Households with hard floors and rugs want floors swept, vacuumed and mopped daily without touching dust or dirty water more than every week or two. They need a robot vacuum and mop with a service station. The station charges the robot, empties it, refills it, and washes and dries its mop.

The robot must pass under furniture, find its own way, and cross door thresholds and rugs without wetting them. The station stands against a wall in a hall or utility room, and its user reaches everything from the front or top. Both meet water, detergent, hair and grit.

We make household appliances. We mould, cast, press, machine, cut, coat and assemble electronics ourselves, in metals, plastics and rubber. Long-standing suppliers deliver motors, pumps, cells, sensors, fasteners, springs, textiles and glass. New tooling is acceptable if it pays back over the volume.

| Target | Value |
|---|---|
| Volume | 300,000 sets a year |
| Factory cost | €160 a set at most |
| Robot | at most 110 mm high; passes between chair legs 400 mm apart |
| Station, shut, robot docked | at most 400 wide, 480 deep, 650 mm high |
| Mass of the set, dry | at most 14 kg |
| Supply | 230 V, 850 W; detachable cord, IEC 60320 C18 inlet |
| Driving speed | at least 0.25 m/s |
| Threshold | 15 mm, eased edge |
| Suction, inlet closed | at least 5,000 Pa |
| Edge sweeping | at least 30 mm beyond the body, on one side |
| Mopped strip | at least 230 mm |
| Mop over rugs | at least 6 mm clear of the floor |
| Run on one charge | at least 90 min, normal suction |
| Station stores | 1.8 L dust; 3 L clean and 3 L waste water |
| Safety | IEC 60335-1 and 60335-2-2 |

# The design

**What the floor asks of the robot**

I allow 4.3 kg for the robot, so 42 N. On carpet it needs about 0.1 × 42 = 4 N to roll. On hard floor the mop drags with about 4 N; I take both together. The hard case is the threshold. A 70 mm wheel on a 15 mm edge has a lever of √(35² − 20²) = 28.7 mm. With half the weight on each wheel that asks 21 N × 28.7 mm = 0.60 N m.

**Where the station's bulk goes, and other main choices**

| Choice | Taken | Weighed | Why it loses |
|---|---|---|---|
| Station | Tower over the robot's tail, 434 mm deep when docked | All stores behind the robot | 480 − 350 leaves 130 mm, 124 inside the walls. Bag (77) and suction motor (109) in line need 186, so they would sit side by side, with 15 mm left for seals, muffler and hoses |
| Mop | Two counter-turning pads | One flat cloth, dragged | The station would need a drive to scrub it; turning pads scrub themselves |
| Pad lift | Pad motor run backward | A lift motor for each pad | Two more motors, bridges and leads, against a €160 set |
| Waste water | Vacuum drawn in the waste tank | Pump in the waste line | Hair and grit would pass its valves |

The tower is 340 × 250 × 586 mm. From below it holds the bay, the bag chamber with the suction motor behind it, then pumps and board, and two lift-out tanks under the lid.

**Packing the robot under 110 mm**

The body is round, 350 across, so it can turn on the spot beside furniture. From the front come the battery, roller, dust bin, and pads with the fan above them. The main board lies over the battery. The lid is at 83 mm, and the laser turret brings the height to 97.

The caster's radius is 13.5 mm, less than the 15 mm edge, so it cannot climb alone. The belly therefore rises toward the rim and lifts the nose about 3 mm first, which leaves the caster 12.

**Wheels hung on their own gearboxes**

Each wheel sits on a 54 mm arm that is also its gearbox. The motor lies on the pivot, ahead of the tyre, so its lead hardly moves. Three 12:48 stages at 18 mm centres fill the arm exactly and give 64:1. The arm drops 26°, or 54 × sin 26° = 24 mm.

A 12 N spring on a 28.3 mm lever gives 12 × 28.3 / 54 = 6.3 N at the tyre. Two such springs carry 12.6 of 42 N, so the robot's weight keeps the arms seated on flat floor. The tread's middle lies only 3 mm beyond the middle of the inboard bearing.

**Mops that lift by turning backward**

The pads are 132 mm across and 133 apart. Each is driven 48:1 through a last gear with two helical ramps, on which a cross pin in the sliding shaft rides. Run forward, the pin sits at the low end and drives the pad, pressed down with 3.3 N. Run backward, a one-way clutch holds the shaft and 120° of ramp raises it 8 mm. One millimetre of that is float, so 7 remain. The clutch holds 0.8 N m; the drive peaks at 0.6.

| Axis | Needs | Has |
|---|---|---|
| Wheel, driving | 8 N / 2 × 35 mm = 0.14 N m | 0.25 rated |
| Wheel, threshold | 0.60 N m | 0.7 peak |
| Pad | 3.3 N × 0.6 × 46 mm = 0.09 N m | 0.2 rated |
| Roller | about 3 N × 0.8 × 20 mm = 0.05 N m | 0.07 rated |
| Side brush | 3 tufts × 0.1 N × 85 mm = 0.026 N m | 0.03 rated |

At 0.7 N m the last wheel gear takes 0.7 / 0.0144 = 49 N, or 49 / (4 × 0.6 × 0.35) = 58 MPa at the tooth root. That is high for acetal, so the motor bridge limits the current.

**One cluster gear for five gearboxes**

Wheels, pads and roller share one 48/12-tooth shape, nine to a robot. Five are acetal and four glass-filled nylon, so acetal always runs on nylon. One tooth form and one pin size serve the cost aim.

**Dust and water through the station**

The roller floats on a hinged deck. On hard floor the guard's rear edge lands first: the vanes stay 0.3 mm clear, the bristles reach 0.7 mm below floor level, and pick-up is to be tested. Dust goes up a throat into the bin, past a flap. At the dock, an 800 W motor draws it out through a side port into the bag.

A washboard under the pads drains to a sump. A 4 W blower dries the pads, in a time still to be measured. An air pump lifts the waste from 5 to 551 mm: 0.55 m of water, 5.4 kPa. The waste tank, its seals and its hoses must hold that vacuum. Two ribs centre the robot's tail as it backs in. Foam on the dust nozzle and a soft refill cup take up the rest.

**Materials and processes at 300,000 a year**

| Pieces | Material | Process and what it asks |
|---|---|---|
| Shells, chassis, arms, ducts, station housings | ABS; V0 grade for inner frame, rear panel, motor housing | Injection moulding; 0.6° draft on most walls, slides for side openings |
| Bin, its lid, sensor windows | PC | Injection moulding |
| Tanks, lids, handles | PP | Injection moulding; robot tank welded shut |
| Gears, mop cases, caster wheel | Acetal, PA6, PA6-GF30 | Injection moulding; small gates on gear hubs or faces |
| Tyres; roller sleeve | TPE; TPU | Moulded over hub and tube |
| Side brush, nozzle, key pad, service cover, guard seal and flaps | TPU | Injection moulding |
| Tank, bin and port seals, bellows | Silicone | Rubber moulding |
| Gaskets, filters; flaps; pad cloths | Foam; EPDM; fabric | Die cutting |
| Axles, caster stem; charging studs | 430 stainless; brass, nickel plated | Cold heading, knurled |
| Pad shafts | 420 stainless | Headed, drilled, hardened to 55 HRC, ground; roller clutches usually ask for 58, so wear is to be tested |
| Roller tube, standpipes; counterweight | ABS, PP; steel | Sawn stock |
| Springs | 304 stainless | Wound |
| Boards | FR4 | Assembled in house |

Motors, fan, laser scanner, sensors, battery, pumps, blower, power unit, clutches, bearings, hoses, bag and filter are bought.

**Leads, assembly and service**

Leads run under the robot's upper shell to plugs round the main board; those of scanner and keys have loops. The 5 V pump has a three-way plug, so it does not fit the two-way sockets of the 14.4 V motors.

Arms, pad drives and roller deck are built aside. In the arm, the axle is pressed into the inboard bearing while a tube backs its inner ring. The outboard bearing follows, so no pressing force crosses the balls. Then come chassis units, arms, deck, board, upper shell, bumper, battery and bottom cover.

The user removes bin, filter, roller, pads, tanks, tray and bag by hand. The battery comes out after five screws: the side brush's and four in the bottom cover.

**Check against the brief**

| Target | Verdict |
|---|---|
| Volume | Open: most made pieces are moulded, but cavities and cycle times are to be worked out |
| Cost | Not costed; due before release. Shared gears, brushed motors and the lift without its own motor serve it |
| Robot size | Met: 97 high, 350 across |
| Station size | Met: 381 × 434 × 586; the tower is 340 wide, the docked robot 350, and its side brush can stand out 31 more |
| Mass | Met on estimate: 12.5 kg |
| Supply | Met if software, not in the model yet, rests the pumps during emptying, which leaves the 800 W motor plus about 30 W for charging; C18 inlet |
| Speed | Met: 82 rpm on 70 mm tyres, 0.30 m/s |
| Threshold | Doubtful: the wheels' torque suffices, but a sharp edge asks a grip of 28.7 / 20 = 1.4, where rubber gives about 1, and a push of 13.4 / 1.5 = 9 times the caster's load. Wheels and caster must grow unless easing, tread and run-up prove enough in tests, with the roller guard grounded on the edge |
| Suction | Not shown: the fan is rated 6,000 Pa; what duct leakage leaves of it is to be tested |
| Edge sweeping | Met only on paper: 31 mm straight to the side, 63 toward the front right corner. Bent or worn tufts may lose the 1 mm to spare and need lengthening. The side brush's axis lies 121 mm out and its tufts reach 85; with 114 and 72 they would sweep only 11 mm to the side. They stay 8 mm ahead of where the right wheel meets the floor. The two right cliff sensors are to be tested to still see a drop past the tufts |
| Mopped strip | Met: 265 mm, with a gap of about 1 mm between the pads |
| Mop over rugs | Met: 7 mm. The model has no rug sensor; whether the roller's current shows a rug in time is to be tested; if not, a sensor must be added |
| Run | To be tested: 14.4 V × 5.2 Ah = 75 Wh allows a mean of 50 W, but all units at their ratings draw 82. If the mean at normal suction exceeds 50, the battery must grow |
| Dust | Met: the bag fills 221 × 123 × 77 mm, 2.1 L |
| Water | Met: 3.3 L waste at the full sensor, about 3.8 L clean. Weekly emptying allows 0.47 L of waste a day; a wash's use is to be measured |
| Safety | To be tested |

Weak spots still open:
- The lifted pads rub on the ramp and carry part of the robot's weight while the wheels are at its foot; the wheels' grip there is to be tested. If they slip, the ramp's dish must widen and deepen.
- The wheel gears have little reserve at peak torque; their tooth life is to be worked out.
- The open station lid should bear only about 10 N against its stop, an estimate still to be tested. A leaning user exceeds that, so the hinge must be strengthened.
- Detergent can crack stressed ABS and PC; soak tests must show whether it does.

design.py (build123d, millimetres) builds the pieces and their assembly, and ends with product, the parts list, where each made piece names the folder of its shop programs. Its other words: bodies: what moves as one, the first standing still; joins: how the copies of a body hold; joints: a tree, each at 0 in the pose drawn; stops: copies that meet at the end of a range; couples: gears, screws, belts and cables; followers: pushed along until they touch; springs: their two ends; cables: drawn only; order: each copy with the way it comes from, and how far; show: about six seconds of the product at work; bends: pressed aside as the other moves; yearly: how many are made in a year; spec: the ratings, loads, sizes and flows of such a product; drives: what moves each axis. Part 1 of 5:

FILE: design.py
import math
from functools import cache

from build123d import *


DRAFT = 0.6
CUT, ASIDE = Mode.SUBTRACT, Mode.PRIVATE
SIDES = (1, -1)  # left, right
SEAT_LAND, MAGNET_POCKET = 2.4, 6.1  # straight part of a press seat; a magnet is glued in its pocket

# Tapping screws: diameter, pilot hole, clearance hole, boss
SMALL, MEDIUM, LARGE = (2.2, 1.7, 2.5, 4.6), (2.9, 2.3, 3.2, 6), (3.5, 2.8, 3.9, 7.4)

# ---- Robot: X forward, Y left, Z up from the floor that it drives on
BODY_R, BODY_TOP, TURRET_TOP, SKIN = 175, 83, 97, 2.2
BELLY, FLOOR, FLOOR_TOP = 11, 20, 22.4
ROOF, ROOF_TOP = 52, 54.4                 # over roller and battery
DECK, DECK_TOP, PANEL = 74, 76.2, 81      # upper shell's deck; underside of lid and top cover
PANEL_R = 163
BUMPER_END, SHELL_END, BUMPER_TRAVEL = -4, -8.5, 4
STRIP_BOTTOM, STRIP_TOP, STRIP_SLANT = 16.5, 19.7, 10
STRIP_LEAD_IN, BELLY_LEAD_IN = ((170, STRIP_BOTTOM), (BODY_R - 0.21, 19.1)), ((152, BELLY), (163.6, 15.6))  # ramps that lift the nose onto a sill
END_TONGUE = (BUMPER_END + STRIP_SLANT, 14.5, 153, 166)
BELLY_STEP, LABEL = (-14, -22, 1.2), (74, 101, -47, 47)
STRIP_SCREW_R, STRIP_SCREW_ANGLES = 167.5, (-86.5, -56.5, -28.5, 28.5, 56.5, 86.5)
LUG_X, LUG_Y, BUMPER_SPRING_LENGTH, BUMPER_SPRING_Z = 146, 35, 22, 25.6
BUMPER_SENSOR_X, BUMPER_SENSOR_Z = 118.5, 30
COVER_SCREWS = [(x, s * y) for x, y in ((120, 74), (-52, 138)) for s in SIDES]
SKID_SCREW = (-155, 0)
POSTS, POST_TOP = [(x, s * y) for x, y in ((122, 86), (-14, 158), (-114, 112)) for s in SIDES], 60.4
CLIFF_R, CLIFF_ANGLES, CLIFF_EAR, CLIFF_SEAT = 156, (19.5, 81, -19.5, -81), 13, 28
WALL_SENSOR, WALL_SENSOR_SCREW, WALL_SENSOR_SEAT = (30, -157), (44, -153.4), 42
WINDOW_Z, FRONT_WINDOW, SIDE_WINDOW = 50, (56, 22), (24, 14)
REAR_WINDOW_Z, REAR_WINDOW, CONTACT_Y, STUD_SHANK = 63.5, (102, 17), 36, 3.2
VENT_PITCH, VENT_WIDTH, VENT_BOTTOM = 4, 1.8, 27
OPTICS_SCREWS, OPTICS_SEAT = [(141, s * 13) for s in SIDES], 45

MODULE, BACKLASH, SHIFT = 0.6, 0.06, 0.3                                         # all gears
PINION_TEETH, WHEEL_TEETH, MOP_PINION_TEETH, ROLLER_PINION_TEETH, SOCKET_TEETH = 12, 48, 16, 24, 42
STAGE = MODULE * (PINION_TEETH + WHEEL_TEETH) / 2
GEAR_FACE, PINION_FACE, GEAR_STEP = 3, 4, 3.3
CLUSTER_HEIGHT = GEAR_STEP + PINION_FACE

TYRE_D, TYRE_WIDTH, TYRE_Y, TREAD_BLOCKS, RIM_D = 70, 22, 120, 18, 56
ARM_LENGTH, AXLE_Z, ARM_DROP = 3 * STAGE, TYRE_D / 2, 26
ARM_Y, ARM_SPLIT, ARM_WIDTH, ARM_GEARS = 132, 9, 14.5, 2.1
GEAR_PIN, ARM_PIN_Z, MOP_PIN_Z, ROLLER_PIN_Z = 14, -0.3, 0.3, 1.3                 # each gear pin is shut in at both ends
ARM_SCREWS = [(x, s * y) for x, y in ((2, 16.5), (67.5, 14.5)) for s in SIDES]
LEVER, LEVER_TIP, SPRING_Y, SPRING_ANCHOR = 29, 4, 139.5, -33
SPRING_Z = AXLE_Z + LEVER * math.cos(math.radians(ARM_DROP / 2))
LEVER_THROW = LEVER * math.sin(math.radians(ARM_DROP / 2))
SPRING_LENGTH = ARM_LENGTH - LEVER_THROW - LEVER_TIP - SPRING_ANCHOR
HOUSING_SCREWS, HOUSING_TOP = [(80, 130), (-44, 114), (-30, 154)], 58
DROP_SWITCH, DROP_SWITCH_SCREW, DROP_CAM_R, SWITCH_TRAVEL = (54, 120), (64, 120), 19.6, 1.6
TRUNNION_D, TRUNNION_BORE, WHEEL_CAN = 20, 16.8, (31.6, 19.5)                    # the inner trunnion passes the encoder's hood and its plug
WHEEL_MOTOR_HOLES, MOP_MOTOR_HOLES, ROLLER_MOTOR_HOLES = 7, 8.5, 8                # half spacing

CASTER_X, CASTER_WELL, CASTER_D, CASTER_TRAIL, CASTER_ANGLE = 136, 47, 27, 6, 150
CASTER_ROOF, CASTER_BOSS_TOP = 36.2, 46
BRUSH, BRUSH_REACH, BRUSH_ANGLES, BRUSH_SLOPE = (93.5, -121), 85, (83, 203, 323), 12  # sweeps 31 mm beyond the body, and stays ahead of the right wheel
BRUSH_MOTOR, BRUSH_SCREWS, BRUSH_SEAT = (99, -93), [(113, -107), (79, -98)], 31

ROLLER, ROLLER_D, ROLLER_Y, ROLLER_HALF, ROLLER_TWIST = (36, 25), 40, -4.5, 85, 75
ROLLER_TUBE_D, ROLLER_TUBE_WALL, ROLLER_SLEEVE_D, BRISTLE_D, GUARD_BARS = 22, 2, 26, 42, 27.5
DECK_PIVOT, DECK_ARM_Y, DECK_FLOAT, FLANGE, FLANGE_TOP = (78, 24.5), 76, 7.5, 23.5, 25.5
GUARD_BOTTOM, GUARD_FLOOR, GUARD_HALF = 8.1, 10.1, 105
LATCH_Y, STUD_Y = (-53, 44), (-79, -24, 15, 70)
GUARD_TAB_X, GUARD_TAB_Z = 59.3, 20.5
THROAT, THROAT_TOP, BIN_NOSE = (6, 17, -42, 33), 54.6, 56
GEAR_CASE_Y, GEAR_CASE_LEAN = 84, 117
SOCKET_STAGE, ROLLER_STAGE = MODULE * (PINION_TEETH + SOCKET_TEETH) / 2, MODULE * (ROLLER_PINION_TEETH + WHEEL_TEETH) / 2
GEAR_CASE_MOUNTS, GEAR_CASE_SCREWS = [(26, 4.5), (-26, 4.5)], [(16.5, 0), (-26.3, 15.2), (-4, 40.5)]

PAD, PAD_D, PAD_EYE, PAD_LIFT, CAM_SWEEP = (-98, 66.5), 132, 33, 8, 120
MOP_HEADING, MOP_GEARS, MOP_SPLIT, MOP_TOP, CAM_PIN_Z = 75, 2.2, 13.1, 15.1, 15
MOP_MOTOR_X = 2 * STAGE + MODULE * (MOP_PINION_TEETH + WHEEL_TEETH) / 2
MOP_SCREWS, MOP_MOUNTS = [(-18.5, 0), (47, 18), (47, -18)], [(27, 21), (27, -21)]
PAD_SPRING_SEAT, PAD_SPRING_TOP, HEXAGON, HEXAGON_Z = 24.5, 40, 8, 7.5
PAD_SHAFT_D, HEXAGON_HEIGHT, PAD_SHAFT_TOP, CAM_PIN_HOLE = 6, 5, 66.5, 2.49
CAM_PIN, CAM_R, CAM_TOP, WASHER_THICKNESS = (2.5, 24), 10.3, 25, 1.6
CLUTCH_D, CLUTCH_FLATS, CLUTCH_HEIGHT, SEAL_D, SEAL_Z = 12, 11, 5.4, 10, -2.3
CARRIER_Z, CARRIER_TOP = CAM_PIN_Z + CAM_PIN[0] / 2 + WASHER_THICKNESS, 31.5
PAD_FLOAT = 1                                                                      # a hanging pad reaches this far below the floor
PAD_PIN_Z = FLOOR_TOP + PAD_FLOAT + CAM_PIN_Z

# Coil springs: outside diameter, wire, fitted length
WHEEL_SPRING, PAD_SPRING, BUMPER_SPRING = (8, 0.9, SPRING_LENGTH), (11, 0.65, PAD_SPRING_TOP - PAD_SPRING_SEAT), (6, 0.45, BUMPER_SPRING_LENGTH)
TURRET_SPRING = (4, 0.35, 12)

# All that follows lies inside the robot or on its top
BIN, BIN_TOP, BIN_CATCH_X = (-61, 25, -104, 62), 73.9, -18
BIN_WALL, LID_CATCHES, LID_CATCH_DROP = 1.8, (-67, 53), 9
FILTER, FILTER_FLANGE, FILTER_SEAT_X = (-43, 43, 36, 65), (-47.5, 47.5, 33.4, 67.6), -59.15
DUST_PORT, DUST_MOUTH_Z = (-91, 57), 59
FAN_X, FAN_SEAT, FAN_SCREWS, GASKET_X = -112, 36, [(-86, s * 35) for s in SIDES], -62.85
GASKET_WALL, GASKET_WALL_TOP = 2, FILTER[2] + 0.5
TANK_Y, TANK_X, TANK_BARB_X, TANK_OUTLET_Z = 43, -119, -151, 28.5
OVERFLOW, OVERFLOW_Z, OVERFLOW_BARB_TOP, SERVICE_HOLE = (-145, 22), 68.5, 30, (-156, -126, -14, 42)
PUMP_SCREWS, PUMP_SEAT, PUMP_OUTLETS, DRIP = [(-127, -69), (-152, -67)], 29, [(-146, -52), (-136, -52)], (-136, 35)
BATTERY, BATTERY_SIZE, BATTERY_SOCKET = (91.4, 0, 33.4), (37, 133, 37), (102, 74.5, 28)
WEIGHT, WEIGHT_SEAT, WEIGHT_SIZE, WEIGHT_HOLE, SPEAKER = (96, 108), 30, (25, 25), 3.3, (-28, 84)
BOARD_Z, BOARD_THICKNESS, BOARD_SCREWS = 57.5, 1.6, [(x, s * y) for x, y in ((92, 76), (122, 58)) for s in SIDES]
BOARD_OUTLINE = [(76, -80), (108, -80), (142, -52), (142, 52), (108, 80), (76, 80), (76, 21), (72, 17), (36, 17), (36, -17), (72, -17), (76, -21)]
MAIN_PLUGS = {
    "battery": (102, 72), "charge": (109, 53), "fan": (95, 58), "roller": (82, 44), "side brush": (102, -74), "pump": (92, -58), "speaker": (82, 51), "dock receiver": (91, 51),
    "left wheel": (85, 66), "right wheel": (85, -66), "left pad": (81, 58), "right pad": (81, -58), "left drop": (82, 74), "right drop": (82, -74),
    "left cliff": (114, 67), "right cliff": (114, -67), "left front cliff": (133, 49), "right front cliff": (133, -49), "left bumper": (135, 41), "right bumper": (135, -41),
    "wall": (102, -66), "obstacle": (135, 33), "keys": (132, -30), "lidar": (84, -47),
}
KEY_PLUG, KEY_SWITCH_HEIGHT, KEY_GAP = (0, 16.4), 5, 0.15  # TL3305B tact switch: 5 high, 0.2 of travel
KEY_X, KEY_PITCH, KEY_BOARD_TOP, KEY_BOARD_SIZE, KEY_BOARD_SCREWS = 124, 17, 68.5, (40, 40), [(0, 8), (0, -8)]
LIDAR_X, TURRET_R, TURRET_RING_R, LIDAR_SCREW_R = 65, 31, 37, 42
TURRET_TRAVEL, TURRET_LUG, TURRET_MAGNET, SPIGOT_D, SPIGOT_TOP = 1.5, (80, 41), (107, 16), 4.4, DECK_TOP + 2.2
TURRET_SPRING_Z = DECK_TOP + TURRET_SPRING[0] / 2 + 0.05
LID_HINGE, LID_HINGE_Y, LID_OPEN, LID_MAGNET = (62, 79.7), 100, 98, (-116, 0)
TOP_COVER_SCREWS = [(x, s * y) for x, y in ((76, 112), (140, 52)) for s in SIDES]

ROBOT_AT, ROBOT_HEADING, ROBOT_LEAN, ROBOT_HEIGHT = (-314, -287), 92.3, 3.9, 94.4

# ---- Station: the tower's centre is the origin, and the ramp points to -y
WIDTH, DEPTH, HEIGHT, CORNER, WALL = 340, 250, 586, 74, 3.2
SEAM_Y, BASE_TOP, BAY_TOP, BAY_FRONT, RAMP_END = 50, 20, 140, -43, -302
DOOR_HALF, DOOR_TOP, BAND_TOP, LAMP_Z = 151, 290, 172, 560
RAMP = [(RAMP_END, 2.4), (-182, 11), (-106, BASE_TOP)]
TRACK = [(-190, 11.8), (-178, 11.2), (-147, 13.5), (-132, 11.5), (-118, 14), (-104, 22)]
TRACK_X, TRACK_RIBS, TRACK_RIB_PITCH = (100, 140), 16, 9.7
RAMP_DISH = (-90, 90, 4, 70)
BASIN_Y, BASIN_R, TRAY_SEAT = -32.5, 68, BASE_TOP - 2.2
RIB_HUB, RIB_MIDDLE, RIB_TIP, RIB_WIDTH, RIB_RISE, STUD_PITCH = (PAD[1], -43), (0, -73), (119, -69), 14, 2, 5
RIM, TRIM_SLOPE = 2.2, 24
LID_INSET, LID_CORNER, LID_TOP, LID_BOTTOM = 13.6, 63, 583, 580.4
# All that follows lies inside the station or at its back
BAY_Y, BAY_R, BAY_HALF = -130, 196, 155
SUMP, SUMP_Z, FALL, TRAY_GAP, TRAY_LIFT = (-12, 88), 3.6, 1.2, 3, 13.5
PICK_UP_D, PICK_UP_BORE, PROBE, CUP = 8.6, 6.2, (-17, 75), (0, 54.5)
GUIDE_ANGLE, GUIDE_GAP, GUIDE_BOTTOM = 32, 0.6, 42
# Docked, the wheels stand in the tracks' dip and the caster lower down the ramp: the robot's tail is up.
DOCK_AXLE, DOCK_PITCH = (-132.8, 46.9), 3
DOCKED = Pos(0, *DOCK_AXLE) * Rot(Z=-90) * Rot(Y=DOCK_PITCH) * Pos(0, 0, -AXLE_Z)
DOCK_Z = round((DOCKED * Pos(-170.5, 0, REAR_WINDOW_Z)).position.Z, 1)
NOZZLE_GASKET, NOZZLE_GAP = (44, 30, 8), 5.5  # the docked robot squeezes the foam by 2.5 mm
FEET = [(s * x, y) for x, y in ((135, 85), (152, -150)) for s in SIDES]
LINER_SCREWS = [(s * x, y) for x, y in ((150, 20), (75, 108)) for s in SIDES]
HEAD_FACE, HEAD_SCREWS, HEAD_SCREW_Y, BEACON_Z, CONTACT_SEAT = 47, [(s * 36, 48) for s in SIDES], 59.5, 63, 41
HEAD_BOTTOM, WASH_PORT, LINK_X = 39, (0, 48), -18
BLOWER, BLOWER_SCREWS, BLOWER_SEAT, BLOWER_MOUTH = (112, 72), [(77, 66), (140, 94)], 31, (100, 120, 26, 40)
BLOWER_TOP = BLOWER_MOUTH[3] + 2.5
FRAME_Y, CHAMBER, CHAMBER_BACK = -104, (-114, 114, 153, 280), -8
FRAME_FEET, FRAME_HEADS = [(s * 127, 149) for s in SIDES], [(s * 70, 385) for s in SIDES]
SHELL_SCREWS, DOOR_MAGNETS = [(s * 120, z) for z in (302, 372) for s in SIDES], [(s * 127, z) for z in (186, 254) for s in SIDES]
PANEL_FEET, PANEL_FEET_Y, PANEL_HEADS_Y = [(s * 45, 33) for s in SIDES], 115, 98
SUCTION, SUCTION_SCREW_R, HOUSING_Y, HOUSING_END, BAG_INLET_Z = (12, 218), 64, 7, 106.2, 245
MOTOR_LEAD = (SUCTION[0], SUCTION[1] + 50)
BAG_CARD, BAG_SENSOR, STAND_OFF, MOTOR_FILTER = (-112.7, -110.7, 217, 273), (-69, 226), 6, (-61, 113.4, 153.6, 279.4)
WATER_PUMP, AIR_PUMP, PUMP_EAR, PUMP_Y, PUMP_PORT_Y = (90, 331), (-70, 331), 19, -92, -28
CONTROL_BOARD, CONTROL_BOARD_SIZE, CONTROL_BOARD_Y = (10, 335), (90, 60), -92
CONTROL_BOARD_SCREWS = [(x * 40, z * 25) for x in SIDES for z in SIDES]
CONTROL_PLUGS = {"lamp": (-24, -23), "dirty level": (-12, -23), "clean level": (0, -23), "supply": (20, -23), "bag": (-39.5, 13),
                 "air pump": (-31, 23), "link": (-22, 23), "beacon": (-13.5, 23), "contacts": (-5.5, 23), "probe": (2, 23), "blower": (10, 23), "water pump": (26, 23)}
POWER_Z, POWER_SCREW_X, POWER_Y, INLET, INLET_SIZE = 331, 56, 113, (25, 313), (30.5, 22.5)
WELL, WELL_BOTTOM, WELL_TOP = (-152, 152, -107, 98), 392, 566
TANK_AT, TANK_SIZE, TANK_TOP, TANK_WALL, PORT_Y = (77, -4.5), (146, 198), 563.5, 2.6, 40
HANDLE_Z, HANDLE_REACH, HANDLE_BAR, HANDLE_LEG, EAR_HALF = 570.15, 62, (14, 8), 3.2, 9
HANDLE_PIN, HANDLE_PIN_HEAD, HANDLE_PIN_PLAY = (3, 6), (5, 0.6), 0.25
CLEAN_PORT, VACUUM_PORT, DIRTY_PORT = WATER_PUMP[0], AIR_PUMP[0], -122
STANDPIPE_D, STANDPIPE_WALL, STANDPIPE_LENGTH = 10, 1, 164
CATCH_DROP, SEAL_DROP, BEAD_GAP, EMPTY_SENSOR, FULL_SENSOR = 12, 6, 30, (40, -20), (-62, 535)
STATION_HINGE, STATION_HINGE_X, STATION_LID_OPEN, KNUCKLE, KNUCKLE_R = (108.2, 578.3), 70, 95, 10, 3
LID_STOP = (102, 106.9, 110.1, 576.5)
TRIM_SCREWS = [(60, 118), (-60, 118), (60, -118), (-60, -118), (162, 0), (-162, 0)]


# ---------------------------------------------------------------- sketches and features
def polar(r, angle, centre=(0, 0)):
    return centre[0] + r * math.cos(math.radians(angle)), centre[1] + r * math.sin(math.radians(angle))


def both(points):
    """Each point, and its mirror image across the centre plane."""
    return [(x, s * y) for s in SIDES for x, y in points]


def rect(x0, x1, y0, y1, r=0):
    with BuildSketch() as sketch:
        with Locations(((x0 + x1) / 2, (y0 + y1) / 2)):
            RectangleRounded(abs(x1 - x0), abs(y1 - y0), r) if r else Rectangle(abs(x1 - x0), abs(y1 - y0))
    return sketch.sketch


def rects(width, height, *centres, r=0):
    with BuildSketch() as sketch:
        with Locations(*centres):
            RectangleRounded(width, height, r) if r else Rectangle(width, height)
    return sketch.sketch


def discs(d, *centres):
    with BuildSketch() as sketch:
        with Locations(*(centres or [(0, 0)])):
            Circle(d / 2)
    return sketch.sketch


def ring(outer, inner, *centres):
    return discs(outer, *centres) - discs(inner, *centres)


def poly(*points):
    """A polygon; a third number rounds that corner."""
    if sum(a[0] * b[1] - b[0] * a[1] for a, b in zip(points, points[1:] + points[:1])) < 0:
        points = points[::-1]
    with BuildSketch() as sketch:
        Polygon(*[p[:2] for p in points], align=None)
        for x, y, r in (p for p in points if len(p) == 3):
            fillet(sketch.vertices().sort_by_distance((x, y, 0))[0], r)
    return sketch.sketch


def hull(*circles):
    """The outline that a band takes round circles (x, y, r), listed counter-clockwise."""
    pairs = list(zip(circles, circles[1:] + circles[:1]))
    leaves = [math.degrees(math.atan2(b[1] - a[1], b[0] - a[0]) - math.acos((a[2] - b[2]) / math.dist(a[:2], b[:2]))) for a, b in pairs]
    with BuildSketch() as sketch:
        with BuildLine():
            for k, (a, b) in enumerate(pairs):
                wrap = (leaves[k] - leaves[k - 1]) % 360
                ThreePointArc(*[polar(a[2], leaves[k - 1] + f * wrap, a) for f in (0, 0.5, 1)])
                Line(polar(a[2], leaves[k], a), polar(b[2], leaves[k], b))
        make_face()
    return sketch.sketch


def slot(a, b, width):
    return hull((*a, width / 2), (*b, width / 2))


def oval(width, height, centre=(0, 0)):
    dx, dy = max(width - height, 0) / 2, max(height - width, 0) / 2
    return slot((centre[0] - dx, centre[1] - dy), (centre[0] + dx, centre[1] + dy), min(width, height))


def joined(sketches):
    first, *others = sketches
    return first + others if others else first


def grown(sketch, by):
    with BuildSketch() as bigger:
        add(sketch)
        offset(amount=by, kind=Kind.INTERSECTION)
    return bigger.sketch


def flipped(sketch, side):
    """The sketch as it is for the left side, or mirrored for the right."""
    return sketch if side > 0 else Sketch([-face for face in sketch.mirror(Plane.XZ).faces()])


def drawn(sketch, start, end, mode=Mode.ADD, along="Z", angle=DRAFT):
    """Extrudes a sketch from start to end, narrowing by the draft. Along X the sketch is (y, z), along Y it is (x, z)."""
    plane, sign = {"X": (Plane.YZ, 1), "Y": (Plane.XZ, -1), "Z": (Plane.XY, 1)}[along]
    base, way = plane.offset(sign * start), plane.z_dir * sign * math.copysign(1, end - start)
    solids = extrude(base.location * Sketch(sketch.faces()), abs(end - start), dir=way, mode=ASIDE).solids()
    if angle:
        solids = [s.draft([f for f in s.faces() if abs(f.normal_at().dot(way)) < 0.01], Plane(base.origin, z_dir=way), angle) for s in solids]
    if mode != ASIDE:
        add(solids, mode=mode)
    return Part(solids)


def straight(sketch, start, end, mode=Mode.ADD, along="Z"):
    return drawn(sketch, start, end, mode, along, 0)


def turned(*points, mode=Mode.ADD, at=(0, 0)):
    """Revolves a profile of (r, z) about an upright axis."""
    section = Pos(*at) * Plane.XZ.location * poly(*points)
    solid = revolve(section, Axis((*at, 0), (0, 0, 1)), mode=ASIDE)
    if mode != ASIDE:
        add(solid, mode=mode)
    return solid


def bosses(points, root, top, screw, along="Z", depth=None):
    """Screw bosses from root to top, with their pilot holes."""
    way = math.copysign(1, top - root)
    drawn(discs(screw[3] + 0.02 * abs(top - root), *points), root - way * 0.4, top, along=along)
    drawn(discs(screw[1] + 0.1, *points), top, top - way * (depth or abs(top - root)), CUT, along, 0.5)


def holes(d, points, start, end, along="Z"):
    straight(discs(d, *points), start, end, CUT, along)


def tight(d):
    """The moulded hole that grips steel of this diameter without cracking."""
    return round(d - min(0.01 * d, 0.08), 2)


def seats(d, points, mouth, bottom, along="Z", lead_in=1.5):
    """Press seats: a straight land at the bottom, behind a drafted lead-in."""
    land = bottom + math.copysign(SEAT_LAND, mouth - bottom)
    holes(tight(d), points, land, bottom, along)
    drawn(discs(tight(d), *points), land, mouth, CUT, along, -lead_in)


def bearing_seat(d, at, mouth, bottom):
    drawn(discs(tight(d), at), bottom, mouth, CUT, angle=-DRAFT)


def pilots(screw, points, mouth, bottom, along="Z"):
    drawn(discs(screw[1] + 0.1, *points), mouth, bottom, CUT, along)


def gear_outline(teeth, shift):
    """Involute teeth of 20 degrees, the first of them on +x."""
    involute = lambda a: math.tan(a) - a
    pressure = math.radians(20)
    base = MODULE * teeth / 2 * math.cos(pressure)
    root, tip = MODULE * (teeth / 2 - 1.25 + shift), MODULE * (teeth / 2 + 0.9 + shift)
    half = lambda r: math.degrees((math.pi / 2 + 2 * shift * math.tan(pressure) - BACKLASH / MODULE) / teeth + involute(pressure) - involute(math.acos(min(1, base / r))))
    low = max(base, root)
    radii = (low, 0.6 * low + 0.4 * tip, tip)
    edges = []
    for k in range(teeth):
        angle, following = 360 * k / teeth, 360 * (k + 1) / teeth
        edges += [Edge.make_three_point_arc(*[polar(r, angle + s * half(r)) for r in radii]) for s in SIDES]
        edges.append(Edge.make_line(polar(tip, angle - half(tip)), polar(tip, angle + half(tip))))
        gap = [polar(low, angle + half(low)), polar(low, following - half(low))]
        if low > root:
            gap[1:1] = [polar(root, angle + half(low)), polar(root, following - half(low))]
        edges += [Edge.make_line(a, b) for a, b in zip(gap, gap[1:])]
    return Sketch([Face(Wire(edges))])


def meshing(teeth, turn, toward, other_teeth):
    """How far a gear is turned to mesh with one of so many teeth, from which it lies at the angle toward."""
    return toward + 180 + 180 / other_teeth - (turn - toward) * teeth / other_teeth


def hose(points, bore, wall, bend):
    with BuildPart() as part:
        with BuildLine() as path:
            FilletPolyline(*points, radius=bend) if len(points) > 2 else Line(*points)
        with BuildSketch(Plane(points[0], z_dir=Vector(points[1]) - Vector(points[0]))):
            Circle(bore / 2 + wall)
            Circle(bore / 2, mode=CUT)
        sweep(path=path.wire())
    return part.part


def flat_piece(sketch, thickness):
    with BuildPart() as part:
        straight(sketch, 0, thickness)
    return part.part


# ---------------------------------------------------------------- standard parts
def make_tapping_screw(d, length):
    with BuildPart() as part:
        turned((0, -length), (0.1 * d, -length), (d / 2, 0.8 * d - length), (d / 2, 0), (0.95 * d, 0), (0.95 * d, 0.48 * d), (0.62 * d, 0.83 * d), (0, 0.83 * d))
        straight(rects(d, 0.2 * d, (0, 0)) + rects(0.2 * d, d, (0, 0)), d, 0.35 * d, CUT)
    return part.part


def make_machine_screw(d, length):
    with BuildPart() as part:
        turned((0, -length), (0.38 * d, -length), (d / 2, 0.12 * d - length), (d / 2, 0), (d, 0), (d, 0.36 * d), (0.6 * d, 0.8 * d), (0, 0.8 * d))
        straight(rects(d, 0.2 * d, (0, 0)) + rects(0.2 * d, d, (0, 0)), d, 0.35 * d, CUT)
    return part.part


def make_pin(d, length):
    with BuildPart() as part:
        turned((0, 0), (0.4 * d, 0), (d / 2, d / 10), (d / 2, length - d / 10), (0.4 * d, length), (0, length))
    return part.part


def make_tube(outer, inner, length):
    return flat_piece(ring(outer, inner), length)


def coil(outer, wire, length):
    return make_tube(outer, outer - 2 * wire, length)


def make_wheel_spring():
    return coil(*WHEEL_SPRING)


def make_pad_spring():
    return coil(*PAD_SPRING)


def make_bumper_spring():
    return coil(*BUMPER_SPRING)


def make_turret_spring():
    return coil(*TURRET_SPRING)


def make_magnet():
    with BuildPart() as part:
        turned((0, 0), (2.85, 0), (3, 0.2), (3, 2.8), (2.85, 3), (0, 3))
    return part.part


def make_foot():
    with BuildPart() as part:
        turned((0, -3), (4.2, -3), (5, 0), (0, 0))
    return part.part


# ---------------------------------------------------------------- robot: chassis and skin
def skin_radius(z):
    return BODY_R - (z - FLOOR) * math.tan(math.radians(DRAFT))


def skin(outer, inner):
    """The layer of the robot's side wall between two depths."""
    return turned(*[(skin_radius(z) - d, z) for d, z in ((outer, FLOOR), (outer, PANEL), (inner, PANEL), (inner, FLOOR))], mode=ASIDE)


def wheel_well(grow):
    return poly((-37 - grow, 108 - grow), (73.5 + grow, 108 - grow), (73.5 + grow, 134 + grow / 2), (66 + grow / 2, 147.3 + grow), (-37 - grow, 147.3 + grow))


def cliff_places():
    """The sensors lie along the rim, their ears toward the rear."""
    return [Pos(*polar(CLIFF_R, a)) * Rot(Z=a + math.copysign(90, a)) for a in CLIFF_ANGLES]


def mop_place(side):
    return Pos(PAD[0], side * PAD[1], FLOOR_TOP) * Rot(Z=side * MOP_HEADING)


def spots(places, points):
    return [tuple((place * Pos(*point)).position)[:2] for place in places for point in points]


def tank_footprint(grow):
    return rect(-170, TANK_X + grow, TANK_Y - 2 - grow, 103 + grow) & discs(2 * (163 + grow))


def skid_plan():
    return poly((-140, -14, 6), (-140, 14, 6), (-160, 17, 8), (-165, 42), (-180, 42), (-180, -42), (-165, -42), (-160, -17, 8))


def make_chassis():
    front = lambda inset: discs(2 * (164 - inset), (BUMPER_END, 0))
    rear = lambda inset: discs(2 * (172.3 - inset)) & rect(-180, SHELL_END - 0.5, -180, 180)
    wells = lambda grow: joined([flipped(wheel_well(grow), s) for s in SIDES])
    lugs = lambda x0, x1, half: joined([rect(x0, x1, s * LUG_Y - half, s * LUG_Y + half) for s in SIDES])
    notches = joined([Rot(Z=s * CLIFF_ANGLES[0]) * rect(CLIFF_R, 170, -8.7, 8.7) for s in SIDES])
    ears = discs(14, *spots(cliff_places(), [(CLIFF_EAR, 0)]))
    pivot_x, pivot_z = DECK_PIVOT
    pads, root = both([PAD]), FLOOR_TOP - 0.4
    tall = {BOARD_Z: BOARD_SCREWS, AXLE_Z: both(HOUSING_SCREWS), FLOOR_TOP + MOP_SPLIT: spots(map(mop_place, SIDES), MOP_MOUNTS),
            FAN_SEAT - 2: FAN_SCREWS, WEIGHT_SEAT: [WEIGHT], BRUSH_SEAT: BRUSH_SCREWS}
    with BuildPart() as part:
        straight(front(0) + rear(0) + wells(2.8) + discs(CASTER_WELL + 6, (CASTER_X, 0)), FLOOR, FLOOR_TOP)
        # rim walls
        drawn((front(0.3) - front(2.7) - discs(66, BRUSH) - notches - ears) & rect(78, 180, -150, 150), root, 38)
        drawn((rear(0.3) - discs(340)) & rect(-180, -22, -180, 180), root, 26)
        # wheel wells, roller hood, battery pocket, caster well
        drawn(wells(2.4), FLOOR, AXLE_Z)
        drawn(rect(-6, 72, -107, 107), FLOOR, AXLE_Z - 1)
        drawn(rect(-6, 72.4, -100, 104), FLOOR, ROOF_TOP)
        drawn(rect(70, 112.8, -70, 70, 2), FLOOR, ROOF_TOP)
        drawn(discs(CASTER_WELL + 5.2, (CASTER_X, 0)), FLOOR, CASTER_ROOF + 2.2)
        drawn(discs(8.4, (CASTER_X, 0)), CASTER_ROOF + 1, CASTER_BOSS_TOP)
        drawn(rects(16, 10.5, *both([(pivot_x - 0.5, DECK_ARM_Y)])), FLOOR, 32)
        drawn(wells(0), AXLE_Z + 1, FLOOR - 1, CUT)
        drawn(rect(-3.6, 70, -105.6, 105.6), FLOOR - 1, ROOF, CUT)
        drawn(rect(20, 69, 41, 107), ROOF_TOP + 1, ROOF - 0.1, CUT)
        drawn(throat(6.1, 6.1), ROOF - 1, ROOF_TOP + 1, CUT)
        drawn(rect(72.3, 110.5, -67.4, 67.4, 1), FLOOR - 1, ROOF, CUT)
        drawn(rect(BATTERY_SOCKET[0] - 6, BATTERY_SOCKET[0] + 6, 64, 86), FLOOR - 1, 33, CUT)  # the battery is unplugged from below
        drawn(discs(CASTER_WELL + 0.4, (CASTER_X, 0)), FLOOR - 1, CASTER_ROOF, CUT)
        holes(4.2, [(CASTER_X, 0)], CASTER_ROOF - 1, CASTER_BOSS_TOP + 1)
        # seats of the wheel arms and the roller deck
        for s in SIDES:
            straight(discs(TRUNNION_D + 0.3, (ARM_LENGTH, AXLE_Z)), s * 104.5, s * 110, CUT, "Y")
            straight(discs(8.3, (ARM_LENGTH, AXLE_Z)), s * 146, s * 151, CUT, "Y")
            straight(hull((pivot_x, pivot_z, 2.65), (pivot_x, 15, 2.8)), s * DECK_ARM_Y, s * (DECK_ARM_Y + 6), CUT, "Y")
        drawn(rects(17, 5.6, *both([(pivot_x - 3.5, DECK_ARM_Y)])), FLOOR - 1, 30, CUT)
        # sill and side wall of the bin, cradle of the tank, ring of the speaker
        drawn(rect(GASKET_X, -61, -104, 64.6) + rect(GASKET_X, -5, 62.6, 64.6), root, 33)
        drawn(tank_footprint(1.8) - tank_footprint(0.2), root, 25.6)
        drawn(ring(31.6, 28.2, SPEAKER), root, 27)
        # troughs of the bumper springs
        drawn(lugs(LUG_X - BUMPER_SPRING_LENGTH - 2, LUG_X + 2, 5.2) - lugs(LUG_X - BUMPER_SPRING_LENGTH, LUG_X + 3, 3.3), root, BUMPER_SENSOR_Z)
        straight(lugs(LUG_X - BUMPER_TRAVEL - 0.05, LUG_X + 3.05, 3.25), FLOOR - 1, FLOOR_TOP + 0.1, CUT)
        # hollow posts for the upper shell
        drawn(discs(11, *POSTS), FLOOR, POST_TOP)
        drawn(discs(7.6, *POSTS), FLOOR - 1, POST_TOP - 2.4, CUT)
        holes(MEDIUM[2], POSTS, POST_TOP - 3, POST_TOP + 1)
        # screw bosses
        for top, points in tall.items():
            bosses(points, FLOOR_TOP, top, MEDIUM, depth=min(11, top - FLOOR - 1.2))
        drawn(discs(3.2, *BOARD_SCREWS), FLOOR - 1, BOARD_Z - 13, CUT)
        drawn(ring(22, 19, WEIGHT), root, WEIGHT_SEAT)
        bosses(spots(cliff_places(), [(CLIFF_EAR, 0)]), FLOOR_TOP, CLIFF_SEAT, SMALL, depth=6)
        bosses(both([(BUMPER_SENSOR_X, LUG_Y)]), FLOOR_TOP, BUMPER_SENSOR_Z, SMALL)
        bosses(PUMP_SCREWS, FLOOR_TOP, PUMP_SEAT, SMALL)
        bosses([WALL_SENSOR_SCREW], FLOOR_TOP, WALL_SENSOR_SEAT, SMALL, depth=16)
        bosses(OPTICS_SCREWS, CASTER_ROOF + 2.2, OPTICS_SEAT, SMALL)
        drawn(discs(MEDIUM[3] + 0.2, *COVER_SCREWS), root, 30)
        drawn(discs(MEDIUM[1] + 0.1, *COVER_SCREWS), FLOOR, 28.6, CUT, angle=0.5)
        drawn(discs(SMALL[3], SKID_SCREW), root, 25.6)
        drawn(discs(SMALL[1] + 0.1, SKID_SCREW), FLOOR, 26, CUT, angle=0.5)
        # drip nozzles, and ways through the floor
        drawn(discs(3.5, *both([DRIP])), root, 30)
        holes(1.5, both([DRIP]), FLOOR - 1, 31)
        drawn(discs(4.5, OVERFLOW), root, OVERFLOW_BARB_TOP)
        drawn(discs(2.8, OVERFLOW), FLOOR - 1, OVERFLOW_BARB_TOP + 1, CUT)
        holes(SEAL_D + 4.2, pads, FLOOR - 1, FLOOR_TOP + 1)
        straight((grown(skid_plan(), 3) - grown(skid_plan(), 1)) & discs(338), FLOOR - 1, FLOOR + 0.5, CUT)  # groove round the skid
        holes(12.3, [BRUSH], FLOOR - 1, FLOOR_TOP + 1)
        straight(joined([place * oval(17.4, 7.4) for place in cliff_places()]) + notches, FLOOR - 1, FLOOR_TOP + 0.1, CUT)
    return part.part


def dish(lift):
    """All that lies above the belly, which steps up behind the roller, and rises toward the rim to climb sills."""
    (front, rear, rise), low = BELLY_STEP, BELLY + lift
    step = straight(poly((2 * front - rear, low - rise), (rear, low + rise), (-190, low + rise), (-190, low - rise)), -190, 190, ASIDE, "Y")
    return turned((0, low), (135, low), (185, low + 5.6), (185, 30), (0, 30), mode=ASIDE) - step


def pad_recess(grow):
    nose = -64 + grow
    flare = poly((nose, -20), (nose, 20), (-71 + grow, 118), (-104 + grow, 165), (-190, 165), (-190, -165), (-104 + grow, -165), (-71 + grow, -118))
    with BuildSketch() as sketch:
        add(discs(PAD_D + 6 + 2 * grow, *both([PAD])) + flare)
        fillet(sketch.vertices().sort_by_distance((nose, 0, 0))[:2], 9 - grow)
    return sketch.sketch


def behind_gap(x):
    """All that lies behind the slanted gaps at the bumper's ends, which meet the rim at x."""
    half = [(x + STRIP_SLANT, 164.3), (x, BODY_R), (x, 190), (-190, 190)]
    return poly(*half, *[(a, -b) for a, b in half[::-1]])


def end_tongues(shift=0):
    x0, x1, y0, y1 = END_TONGUE
    return joined([rect(x0 - shift, x1, s * y0, s * y1) for s in SIDES])


def make_bottom_cover():
    plan = discs(327) + (discs(349) & behind_gap(SHELL_END)) - pad_recess(0)
    inside = discs(345) + rect(SHELL_END - 0.5, 180, -180, 180) - pad_recess(2)
    wheel = poly((-35, 108.3), (50, 108.3), (50, 147.3), (-14, 147.3), (-14, 136), (-35, 136))
    with BuildPart() as room:
        add(drawn(inside, FLOOR, BELLY, ASIDE) & dish(2))
        drawn(discs(11.8, *COVER_SCREWS), BELLY, FLOOR + 1, CUT)
        drawn(discs(CASTER_WELL + 3.6, (CASTER_X, 0)), BELLY, FLOOR + 1, CUT)
        drawn(rects(4.8, 1.8, *both([(DECK_PIVOT[0], DECK_ARM_Y + 4)])), BELLY, FLOOR + 1, CUT)
        drawn(rects(34, 1.4, *[(BATTERY[0], y) for y in (-50, 0, 50)]), BELLY, BATTERY[2] - BATTERY_SIZE[2] / 2 - 0.1, CUT)
        drawn(rects(14, 1.6, *both([(LUG_X + 2, LUG_Y)])), BELLY, STRIP_BOTTOM - 0.2, CUT)
        drawn(end_tongues(BUMPER_TRAVEL) & discs(322), BELLY, STRIP_BOTTOM - 0.2, CUT)  # pads on which the bumper's ends slide
    with BuildPart() as part:
        outline = drawn(plan, FLOOR, BELLY - 2, ASIDE)
        add(outline & dish(0))
        add(turned(*BELLY_LEAD_IN, (BELLY_LEAD_IN[1][0], BELLY), mode=ASIDE) - straight(behind_gap(SHELL_END), FLOOR, BELLY - 2, ASIDE), mode=CUT)
        add(drawn(discs(80, BRUSH), 15, 9, ASIDE, angle=40) & dish(-1.2) & drawn(discs(324), FLOOR, 9, ASIDE))  # boss under the side brush
        add(room.part, mode=CUT)
        drawn(rects(4.6, 1.6, *both([(DECK_PIVOT[0], DECK_ARM_Y + 4)])), FLOOR - 0.5, DECK_PIVOT[1] - 2.65)
        drawn(rect(0.8, 64.6, -GUARD_HALF - 0.8, GUARD_HALF + 0.8, 11), BELLY - 2, FLOOR, CUT)
        drawn(wheel + flipped(wheel, -1), BELLY - 2, FLOOR - 1, CUT)
        drawn(discs(CASTER_WELL + 0.2, (CASTER_X, 0)), BELLY - 2, FLOOR + 1, CUT)
        drawn(joined([place * oval(18, 8) for place in cliff_places()]), BELLY, FLOOR - 1, CUT)
        drawn(joined([place * oval(17.6, 7.6) for place in cliff_places()]), 14.7, BELLY, CUT, angle=-45)
        straight(rect(*LABEL, 2), BELLY - 1, BELLY + 0.3, CUT)  # recess for the rating label
        drawn(discs(8.2, *COVER_SCREWS), BELLY - 1, FLOOR - 2, CUT)
        holes(MEDIUM[2], COVER_SCREWS, FLOOR - 3, FLOOR + 1)
        drawn(discs(14, BRUSH), BELLY - 3, FLOOR - 1, CUT)
    return part.part


def make_rear_skid():
    with BuildPart() as part:
        drawn(skid_plan() & discs(344), FLOOR, FLOOR - 3.2, angle=15)
        drawn(discs(7, SKID_SCREW), FLOOR - 4, FLOOR - 1.4, CUT)
        holes(SMALL[2], [SKID_SCREW], FLOOR - 2, FLOOR + 1)
    return part.part


def rear_openings():
    """Exhaust slots, the window and the port through which the station empties the bin."""
    slots = [(k * VENT_PITCH, 47) for k in range(-13, 14)] + [(s * k * VENT_PITCH, 40) for s in SIDES for k in range(16, 31)]
    outside = lambda y: -math.sqrt((BODY_R + 0.3) ** 2 - (abs(y) - VENT_WIDTH / 2) ** 2)
    cutters = [drawn(rect(y - VENT_WIDTH / 2, y + VENT_WIDTH / 2, VENT_BOTTOM, top), outside(y), outside(y) + 4 + abs(y) / 40, ASIDE, "X") for y, top in slots]
    return cutters + [drawn(oval(REAR_WINDOW[0] + 0.4, REAR_WINDOW[1] + 0.4, (0, REAR_WINDOW_Z)), -176, -163, ASIDE, "X"),
                      drawn(oval(20, 24, (DUST_PORT[0], DUST_MOUTH_Z)), -157, -137, ASIDE, "X")]


def lidar_screws():
    return [polar(LIDAR_SCREW_R, a, (LIDAR_X, 0)) for a in (45, 135, 225, 315)]


def keys():
    return [(KEY_X + s * KEY_PITCH / 2, 0) for s in SIDES]


def make_upper_shell():
    top, (hinge_x, hinge_z) = skin_radius(BODY_TOP), LID_HINGE
    with BuildPart() as part:
        turned((BODY_R, FLOOR), (top, BODY_TOP, 3.5), (165, BODY_TOP), (165, BODY_TOP - SKIN), (top - SKIN, BODY_TOP - SKIN, 1.4), (BODY_R - SKIN, FLOOR))
        drawn(rect(SHELL_END, 190, -190, 190), BODY_TOP + 1, FLOOR - 1, CUT)
        turned((0, DECK), (165.7, DECK), (165.9, BODY_TOP), (PANEL_R + 0.6, BODY_TOP), (PANEL_R + 0.4, DECK_TOP), (0, DECK_TOP))
        add(rear_openings(), mode=CUT)
        drawn(rect(BIN[0] - 0.4, BIN[1] + 0.4, BIN[2] - 0.4, BIN[3] + 0.4, 4), DECK_TOP + 1, DECK - 1, CUT)
        drawn(rects(50, 2, (BIN_CATCH_X, BIN[2] - 3.4), (BIN_CATCH_X, BIN[3] + 3.4), r=0.9), DECK_TOP + 1, DECK - 1, CUT)  # frees two bars that spring over the bin's barbs
        drawn(rects(7, 11, *lid_catches()), DECK_TOP + 1, DECK - 1, CUT)
        drawn(discs(55, (LIDAR_X, 0)), DECK_TOP + 1, DECK - 1, CUT)
        straight(rect(*SERVICE_HOLE, 6), DECK - 1, DECK_TOP + 1, CUT)  # the refill hose is pushed on through here
        straight(discs(SPIGOT_D, *lidar_screws()), DECK_TOP - 0.4, SPIGOT_TOP)  # the turret cap slides on these
        for x, y in both([TURRET_LUG]):  # troughs of its springs
            drawn(rect(x - TURRET_SPRING[2] - 1.4, x - 2, y - 3.4, y + 3.4) - rect(x - TURRET_SPRING[2], x, y - 2.2, y + 2.2), DECK_TOP - 0.4, PANEL - 0.8)
        bosses(POSTS, DECK, POST_TOP, MEDIUM)
        bosses([(KEY_X + x, y) for x, y in KEY_BOARD_SCREWS], DECK, KEY_BOARD_TOP, SMALL, depth=6)
        drawn(oval(37, 20, (KEY_X, 0)) - oval(34, 17, (KEY_X, 0)), DECK_TOP - 0.4, PANEL - 1)
        holes(5, keys(), DECK - 1, DECK_TOP + 1)
        holes(3, [(KEY_X, 0)], DECK - 1, DECK_TOP + 1)  # for the keys' lamp
        holes(SMALL[2], lidar_screws() + TOP_COVER_SCREWS, DECK - 1, SPIGOT_TOP + 1)
        drawn(rects(6.6, 7.4, *both([(hinge_x, LID_HINGE_Y)])), DECK_TOP - 0.4, PANEL - 0.05)  # hinge saddles
        for s in SIDES:
            straight(hull((hinge_x, hinge_z, 1.3), (hinge_x, hinge_z + 3, 1.36)), s * (LID_HINGE_Y - 4), s * (LID_HINGE_Y + 4), CUT, "Y")
        straight(rects(4, 8, *both([(hinge_x - 2, LID_HINGE_Y)])), hinge_z - 0.55, PANEL, CUT)  # a lid that is forced past its stop springs out here
        drawn(discs(9.4, LID_MAGNET), DECK_TOP - 0.4, 77.7)
        drawn(discs(9.4, LID_MAGNET), DECK + 0.4, DECK - 1)
        holes(MAGNET_POCKET, [LID_MAGNET], 78, 74.6)
    return part.part


def make_service_cover():
    x0, x1, y0, y1 = SERVICE_HOLE
    plan = lambda grow: rect(x0 - grow, x1 + grow, y0 - grow, y1 + grow, 6 + grow)
    with BuildPart() as part:
        straight(plan(2) + oval(14, 10, (x1, y1 - 14)), DECK_TOP, DECK_TOP + 1.2)
        straight(plan(0.2) - plan(-1.3), DECK_TOP, DECK)
    return part.part


def front_opening():
    return drawn(oval(FRONT_WINDOW[0] + 0.4, FRONT_WINDOW[1] + 0.4, (0, WINDOW_Z)), 176, 168, ASIDE, "X")


def side_opening():
    return drawn(oval(SIDE_WINDOW[0] + 0.4, SIDE_WINDOW[1] + 0.4, (WALL_SENSOR[0], WINDOW_Z)), -176, -167, ASIDE, "Y")


def strip_screws():
    return [polar(STRIP_SCREW_R, a) for a in STRIP_SCREW_ANGLES]


def make_bumper():
    top, lip = skin_radius(BODY_TOP), 170.3
    with BuildPart() as part:
        turned((BODY_R, FLOOR), (top, BODY_TOP, 3.5), (lip, BODY_TOP), (lip, BODY_TOP - SKIN), (top - SKIN, BODY_TOP - SKIN, 1.4), (BODY_R - SKIN, FLOOR))
        drawn(rect(-190, BUMPER_END + 0.6, -190, 190), FLOOR - 1, BODY_TOP + 1, CUT)
        rib = straight(poly((-0.6, FLOOR), (0.6, FLOOR), (1.15, PANEL), (-1.15, PANEL)), 168, 174, ASIDE, "X")
        rib &= turned((169.3, FLOOR), (173.4, FLOOR), (173.4, PANEL), (lip + 0.02, PANEL), mode=ASIDE)
        add([Rot(Z=a) * rib for a in STRIP_SCREW_ANGLES])
        drawn(discs(SMALL[3], *strip_screws()), FLOOR, 26.5)
        drawn(discs(SMALL[1] + 0.1, *strip_screws()), FLOOR, 27, CUT, angle=0.5)
        add([front_opening(), side_opening()], mode=CUT)
    return part.part


def make_bumper_strip():
    """Four tongues, two at the front and one at each end, slide between the chassis and the bottom cover."""
    with BuildPart() as part:
        turned((164, STRIP_TOP), (BODY_R - 0.2, STRIP_TOP), *STRIP_LEAD_IN[::-1], (164.8, STRIP_BOTTOM), (164.05, STRIP_BOTTOM + 0.8))
        straight(behind_gap(BUMPER_END) + discs(CASTER_WELL + 4.6, (CASTER_X + BUMPER_TRAVEL, 0)), FLOOR, BELLY, CUT)
        straight(rects(19, 8, *both([(LUG_X + 9.5, LUG_Y)])) + end_tongues(), STRIP_BOTTOM, STRIP_TOP)
        straight(discs(SMALL[3], *strip_screws()), STRIP_TOP - 1, FLOOR)
        straight(rects(3, 6, *both([(LUG_X + 1.5, LUG_Y)])), STRIP_TOP - 1, FLOOR_TOP)
        drawn(rects(3, 6, *both([(LUG_X + 1.5, LUG_Y)])), FLOOR_TOP, 38, angle=0.5)
        holes(4.5, strip_screws(), BELLY, STRIP_BOTTOM + 1.9)
        holes(SMALL[2], strip_screws(), BELLY, FLOOR + 1)
    return part.part

def window(size, centre, start, end, along):
    """A pane that lies flush in the side wall, with a flange that is glued behind it."""
    add(drawn(oval(*size, centre), end, start, ASIDE, along) & skin(0, SKIN + 0.4))
    add(drawn(oval(size[0] + 5, size[1] + 5, centre), start, end, ASIDE, along) & skin(SKIN + 0.03, SKIN + 1.4))


def make_front_window():
    with BuildPart() as part:
        window(FRONT_WINDOW, (0, WINDOW_Z), 176, 164, "X")
    return part.part


def make_side_window():
    with BuildPart() as part:
        window(SIDE_WINDOW, (WALL_SENSOR[0], WINDOW_Z), -176, -163, "Y")
    return part.part


def make_rear_window():
    contacts = [(s * CONTACT_Y, REAR_WINDOW_Z) for s in SIDES]
    with BuildPart() as part:
        window(REAR_WINDOW, (0, REAR_WINDOW_Z), -176, -159, "X")
        drawn(discs(11, *contacts), -169, -166, along="X")
        drawn(discs(6.4, *contacts), -167, -163, along="X")
        drawn(discs(10.4, (0, REAR_WINDOW_Z)), -172.5, -167, along="X")
        holes(8.3, contacts, -176, -169, "X")
        seats(STUD_SHANK + 0.01, contacts, -170, -163, "X", DRAFT)
        seats(7.14, [(0, REAR_WINDOW_Z)], -166, -173, "X")
        holes(4.8, [(0, REAR_WINDOW_Z)], -176, -172, "X")
    return part.part


STUD_PROFILE = [(0, -8), (STUD_SHANK / 2, -8), (STUD_SHANK / 2, 0), (4, 0), (4, 1.2), (3.7, 1.5), (0, 1.5)]


def make_charging_stud():
    with BuildPart() as part:
        turned(*STUD_PROFILE)
    return part.part


def make_top_cover():
    hinge_x = LID_HINGE[0]
    with BuildPart() as part:
        plan = (discs(2 * PANEL_R) & rect(hinge_x + 3.8, 180, -180, 180)) + rects(7, 7.4, *both([(hinge_x + 1, LID_HINGE_Y)]))
        straight(plan - discs(2 * TURRET_RING_R + 1, (LIDAR_X, 0)) - oval(33.4, 16.4, (KEY_X, 0)), PANEL, BODY_TOP)
        bosses(TOP_COVER_SCREWS, PANEL, DECK_TOP, SMALL, depth=5.4)
        drawn(ring(321, 318.6) & rect(72, 180, -180, 180), PANEL + 0.4, DECK_TOP)
    return part.part


def make_top_lid():
    (x, z), rim = LID_HINGE, discs(2 * PANEL_R)
    with BuildPart() as part:
        straight(rim & rect(-180, x, -180, 180), PANEL, BODY_TOP)
        curl = ring(2 * (BODY_TOP - z), 2 * (PANEL - z), (x, z)) & rect(x, x + 5, z, z + 5)
        add(straight(curl, -160, 160, ASIDE, "Y") & straight(rim, DECK_TOP, BODY_TOP + 1, ASIDE))
        straight(discs(2 * TURRET_RING_R + 2, (LIDAR_X - TURRET_TRAVEL / 2, 0)) + rects(10, 8, *both([(x + 0.8, LID_HINGE_Y)])), DECK, BODY_TOP + 1, CUT)
        for s in SIDES:
            straight(flipped(poly((50, 156), (57.5, 149.4), (70, 149.4), (70, 160)), s), DECK, BODY_TOP + 1, CUT)
            for y in (LID_HINGE_Y - 6.4, LID_HINGE_Y + 4):
                straight(hull((x, z, 2), (x, z + 1, 2.05)), s * y, s * (y + 2.4), along="Y")
            straight(discs(2.4, (x, z)), s * (LID_HINGE_Y - 5), s * (LID_HINGE_Y + 5), along="Y")
        drawn(ring(322, 319.2) & rect(-180, 50, -180, 180), PANEL + 0.4, 78.6)
        straight(rects(170, 1.4, *both([(-45, 70)])), PANEL + 0.4, 78.6)
        straight(oval(18, 44, (-165, 0)), DECK, BODY_TOP + 1, CUT)  # finger notch
        drawn(discs(8.6, LID_MAGNET), PANEL + 0.4, 77.75)
        holes(MAGNET_POCKET, [LID_MAGNET], 77, 80.8)
    return part.part


def make_turret_cap():
    """A knock slides it back against two springs; a Hall sensor on the key board sees its magnet move."""
    own = lambda points: [(x - LIDAR_X, y) for x, y in points]
    screws, (lug, magnet), plate = own(lidar_screws()), own([TURRET_LUG, TURRET_MAGNET]), DECK_TOP + 2
    with BuildPart() as part:
        turned((0, TURRET_TOP), (TURRET_R - 0.1, TURRET_TOP, 2), (TURRET_R, 91.5), (29, 91.5), (28.9, 95), (0, 95))
        turned((32.2, DECK_TOP), (TURRET_RING_R, DECK_TOP), (TURRET_RING_R - 0.1, 82.5), (35.2, 82.5), (35.1, plate), (32.3, plate))
        straight(joined([slot((0.9 * x, 0.9 * y), (x + TURRET_TRAVEL / 2, y), 9.4) for x, y in screws]), DECK_TOP, plate)
        straight(slot((0.84 * magnet[0], 0.84 * magnet[1]), magnet, 8), DECK_TOP, plate)
        drawn(discs(8.8, magnet) + joined([rect(lug[0], lug[0] + 2, s * 32.6, s * (lug[1] + 1.9)) for s in SIDES]), DECK_TOP, PANEL - 0.7)
        post = drawn(rect(27, 32, -2.6, 2.6), 95.5, DECK_TOP, ASIDE) & turned((27.9, 95.5), (30.5, 95.5), (30.5, 91.5), (TURRET_R, 91.5), (TURRET_R + 0.16, DECK_TOP), (28.1, DECK_TOP), mode=ASIDE)
        buttress = drawn(rect(30, 36, -1.7, 1.7), DECK_TOP, 91, ASIDE) & turned((30, DECK_TOP), (35.6, DECK_TOP), (35.5, 80), (30, 91), mode=ASIDE)
        add([Rot(Z=a) * piece for a in (0, 120, 240) for piece in (post, buttress)])
        straight(joined([slot((x, y), (x + TURRET_TRAVEL, y), SPIGOT_D + 0.1) for x, y in screws]), DECK, plate + 0.1, CUT)
        holes(MAGNET_POCKET, [magnet], PANEL, DECK_TOP + 1)
    return part.part


def make_key_pad():
    with BuildPart() as part:
        straight(oval(37, 20, (KEY_X, 0)), PANEL - 1, PANEL)
        straight(oval(33, 16, (KEY_X, 0)), PANEL, BODY_TOP)
        drawn(oval(30.4, 13.4, (KEY_X, 0)), PANEL - 2, BODY_TOP - 1.3, CUT)  # leaves a skin that a finger bends with 2 N
        drawn(discs(4, *keys()), BODY_TOP - 1, KEY_BOARD_TOP + KEY_SWITCH_HEIGHT + KEY_GAP)
        straight(ring(12, 10.4, *keys()), BODY_TOP - 0.5, BODY_TOP + 1, CUT)
    return part.part


# ---------------------------------------------------------------- gears
def pinion(teeth, shaft):
    with BuildPart() as part:
        straight(gear_outline(teeth, SHIFT), 0, GEAR_FACE + 0.3)
        holes(tight(shaft), [(0, 0)], -1, 5)
    return part.part


def make_wheel_pinion():
    return pinion(PINION_TEETH, 2)


def make_mop_pinion():
    return pinion(MOP_PINION_TEETH, 2)


def make_roller_pinion():
    return pinion(ROLLER_PINION_TEETH, 2.3)


def make_cluster_gear():
    with BuildPart() as part:
        straight(gear_outline(WHEEL_TEETH, -SHIFT), 0, GEAR_FACE)
        straight(gear_outline(PINION_TEETH, SHIFT), GEAR_FACE, CLUSTER_HEIGHT)
        straight(ring(23.4, 7), -1, 1.3, CUT)
        holes(2.1, [(0, 0)], -1, 9)
    return part.part


def make_axle_gear():
    with BuildPart() as part:
        straight(gear_outline(WHEEL_TEETH, -SHIFT), 0, PINION_FACE)
        straight(ring(23, 9), 2, 5, CUT)
        holes(tight(4.3), [(0, 0)], -1, 5)
    return part.part


def make_socket_gear():
    """Its hub runs in a 6801 bearing, and takes the roller's square end."""
    with BuildPart() as part:
        straight(gear_outline(SOCKET_TEETH, -SHIFT), 0, PINION_FACE)
        straight(discs(14.4), -0.3, 0)
        straight(discs(12.06), -5.3, -0.3)
        drawn(discs(11.9), -5.3, -7.8, angle=4)
        straight(discs(19), 2, 5, CUT)
        drawn(rects(6.4, 6.4, (0, 0)), -7.8, -1, CUT)
    return part.part


def cam_gear(side):
    """The pad's last gear. The shaft's cross pin rides on its two ramps, between stops that lie parallel to the pin."""
    bottom, pitch, margin, pin_r = MOP_GEARS + 2 * GEAR_STEP, PAD_LIFT * 360 / CAM_SWEEP, 4, CAM_PIN[0] / 2
    low = CAM_PIN_Z - pin_r - 0.12 - pitch * margin / 360
    with BuildPart() as ramp:
        with BuildLine() as path:
            Helix(pitch, pitch * (CAM_SWEEP + 2 * margin) / 360, CAM_R, center=(0, 0, low), lefthand=side < 0)
        with BuildSketch(Plane.XZ):
            with Locations((CAM_R, low + 8)):
                Rectangle(5, 16)
        sweep(path=path.line, is_frenet=True)
        for angle, outward in ((0, -side), (CAM_SWEEP, side)):  # drafted stops
            stop = Rot(Z=side * (angle + margin)) * rect(CAM_R - 2.2, CAM_R + 2.2, outward * 0.4, outward * (pin_r + 0.02))
            drawn(stop, CAM_PIN_Z - pin_r - 0.15 + pitch * angle / 360, CAM_TOP + 1, angle=-DRAFT)
    with BuildPart() as part:
        straight(gear_outline(WHEEL_TEETH, -SHIFT), bottom, bottom + PINION_FACE)
        drawn(ring(2 * CAM_R + 3, 2 * CAM_R - 3), bottom + 2, CAM_TOP)
        straight(ring(2 * CAM_R - 3.1, 9.6), bottom + 2, bottom + 5, CUT)
        add([Rot(Z=a - side * margin) * ramp.part for a in (0, 180)], mode=CUT)
        holes(6.12, [(0, 0)], 0, 20)
    return part.part


def make_left_cam_gear():
    return cam_gear(1)


def make_right_cam_gear():
    return cam_gear(-1)


# ---------------------------------------------------------------- drive wheels: origin on the pivot, x to the axle, z outboard
def arm_outline(grow):
    return hull((0, 0, 9.5 + grow), (STAGE, 0, 15.5 + grow)) + slot((STAGE, 0), (ARM_LENGTH, 0), 31 + 2 * grow)


def arm_ears():
    return joined([slot((x, y), (min(max(x, STAGE / 3), ARM_LENGTH), 0), 4.6) for x, y in ARM_SCREWS])
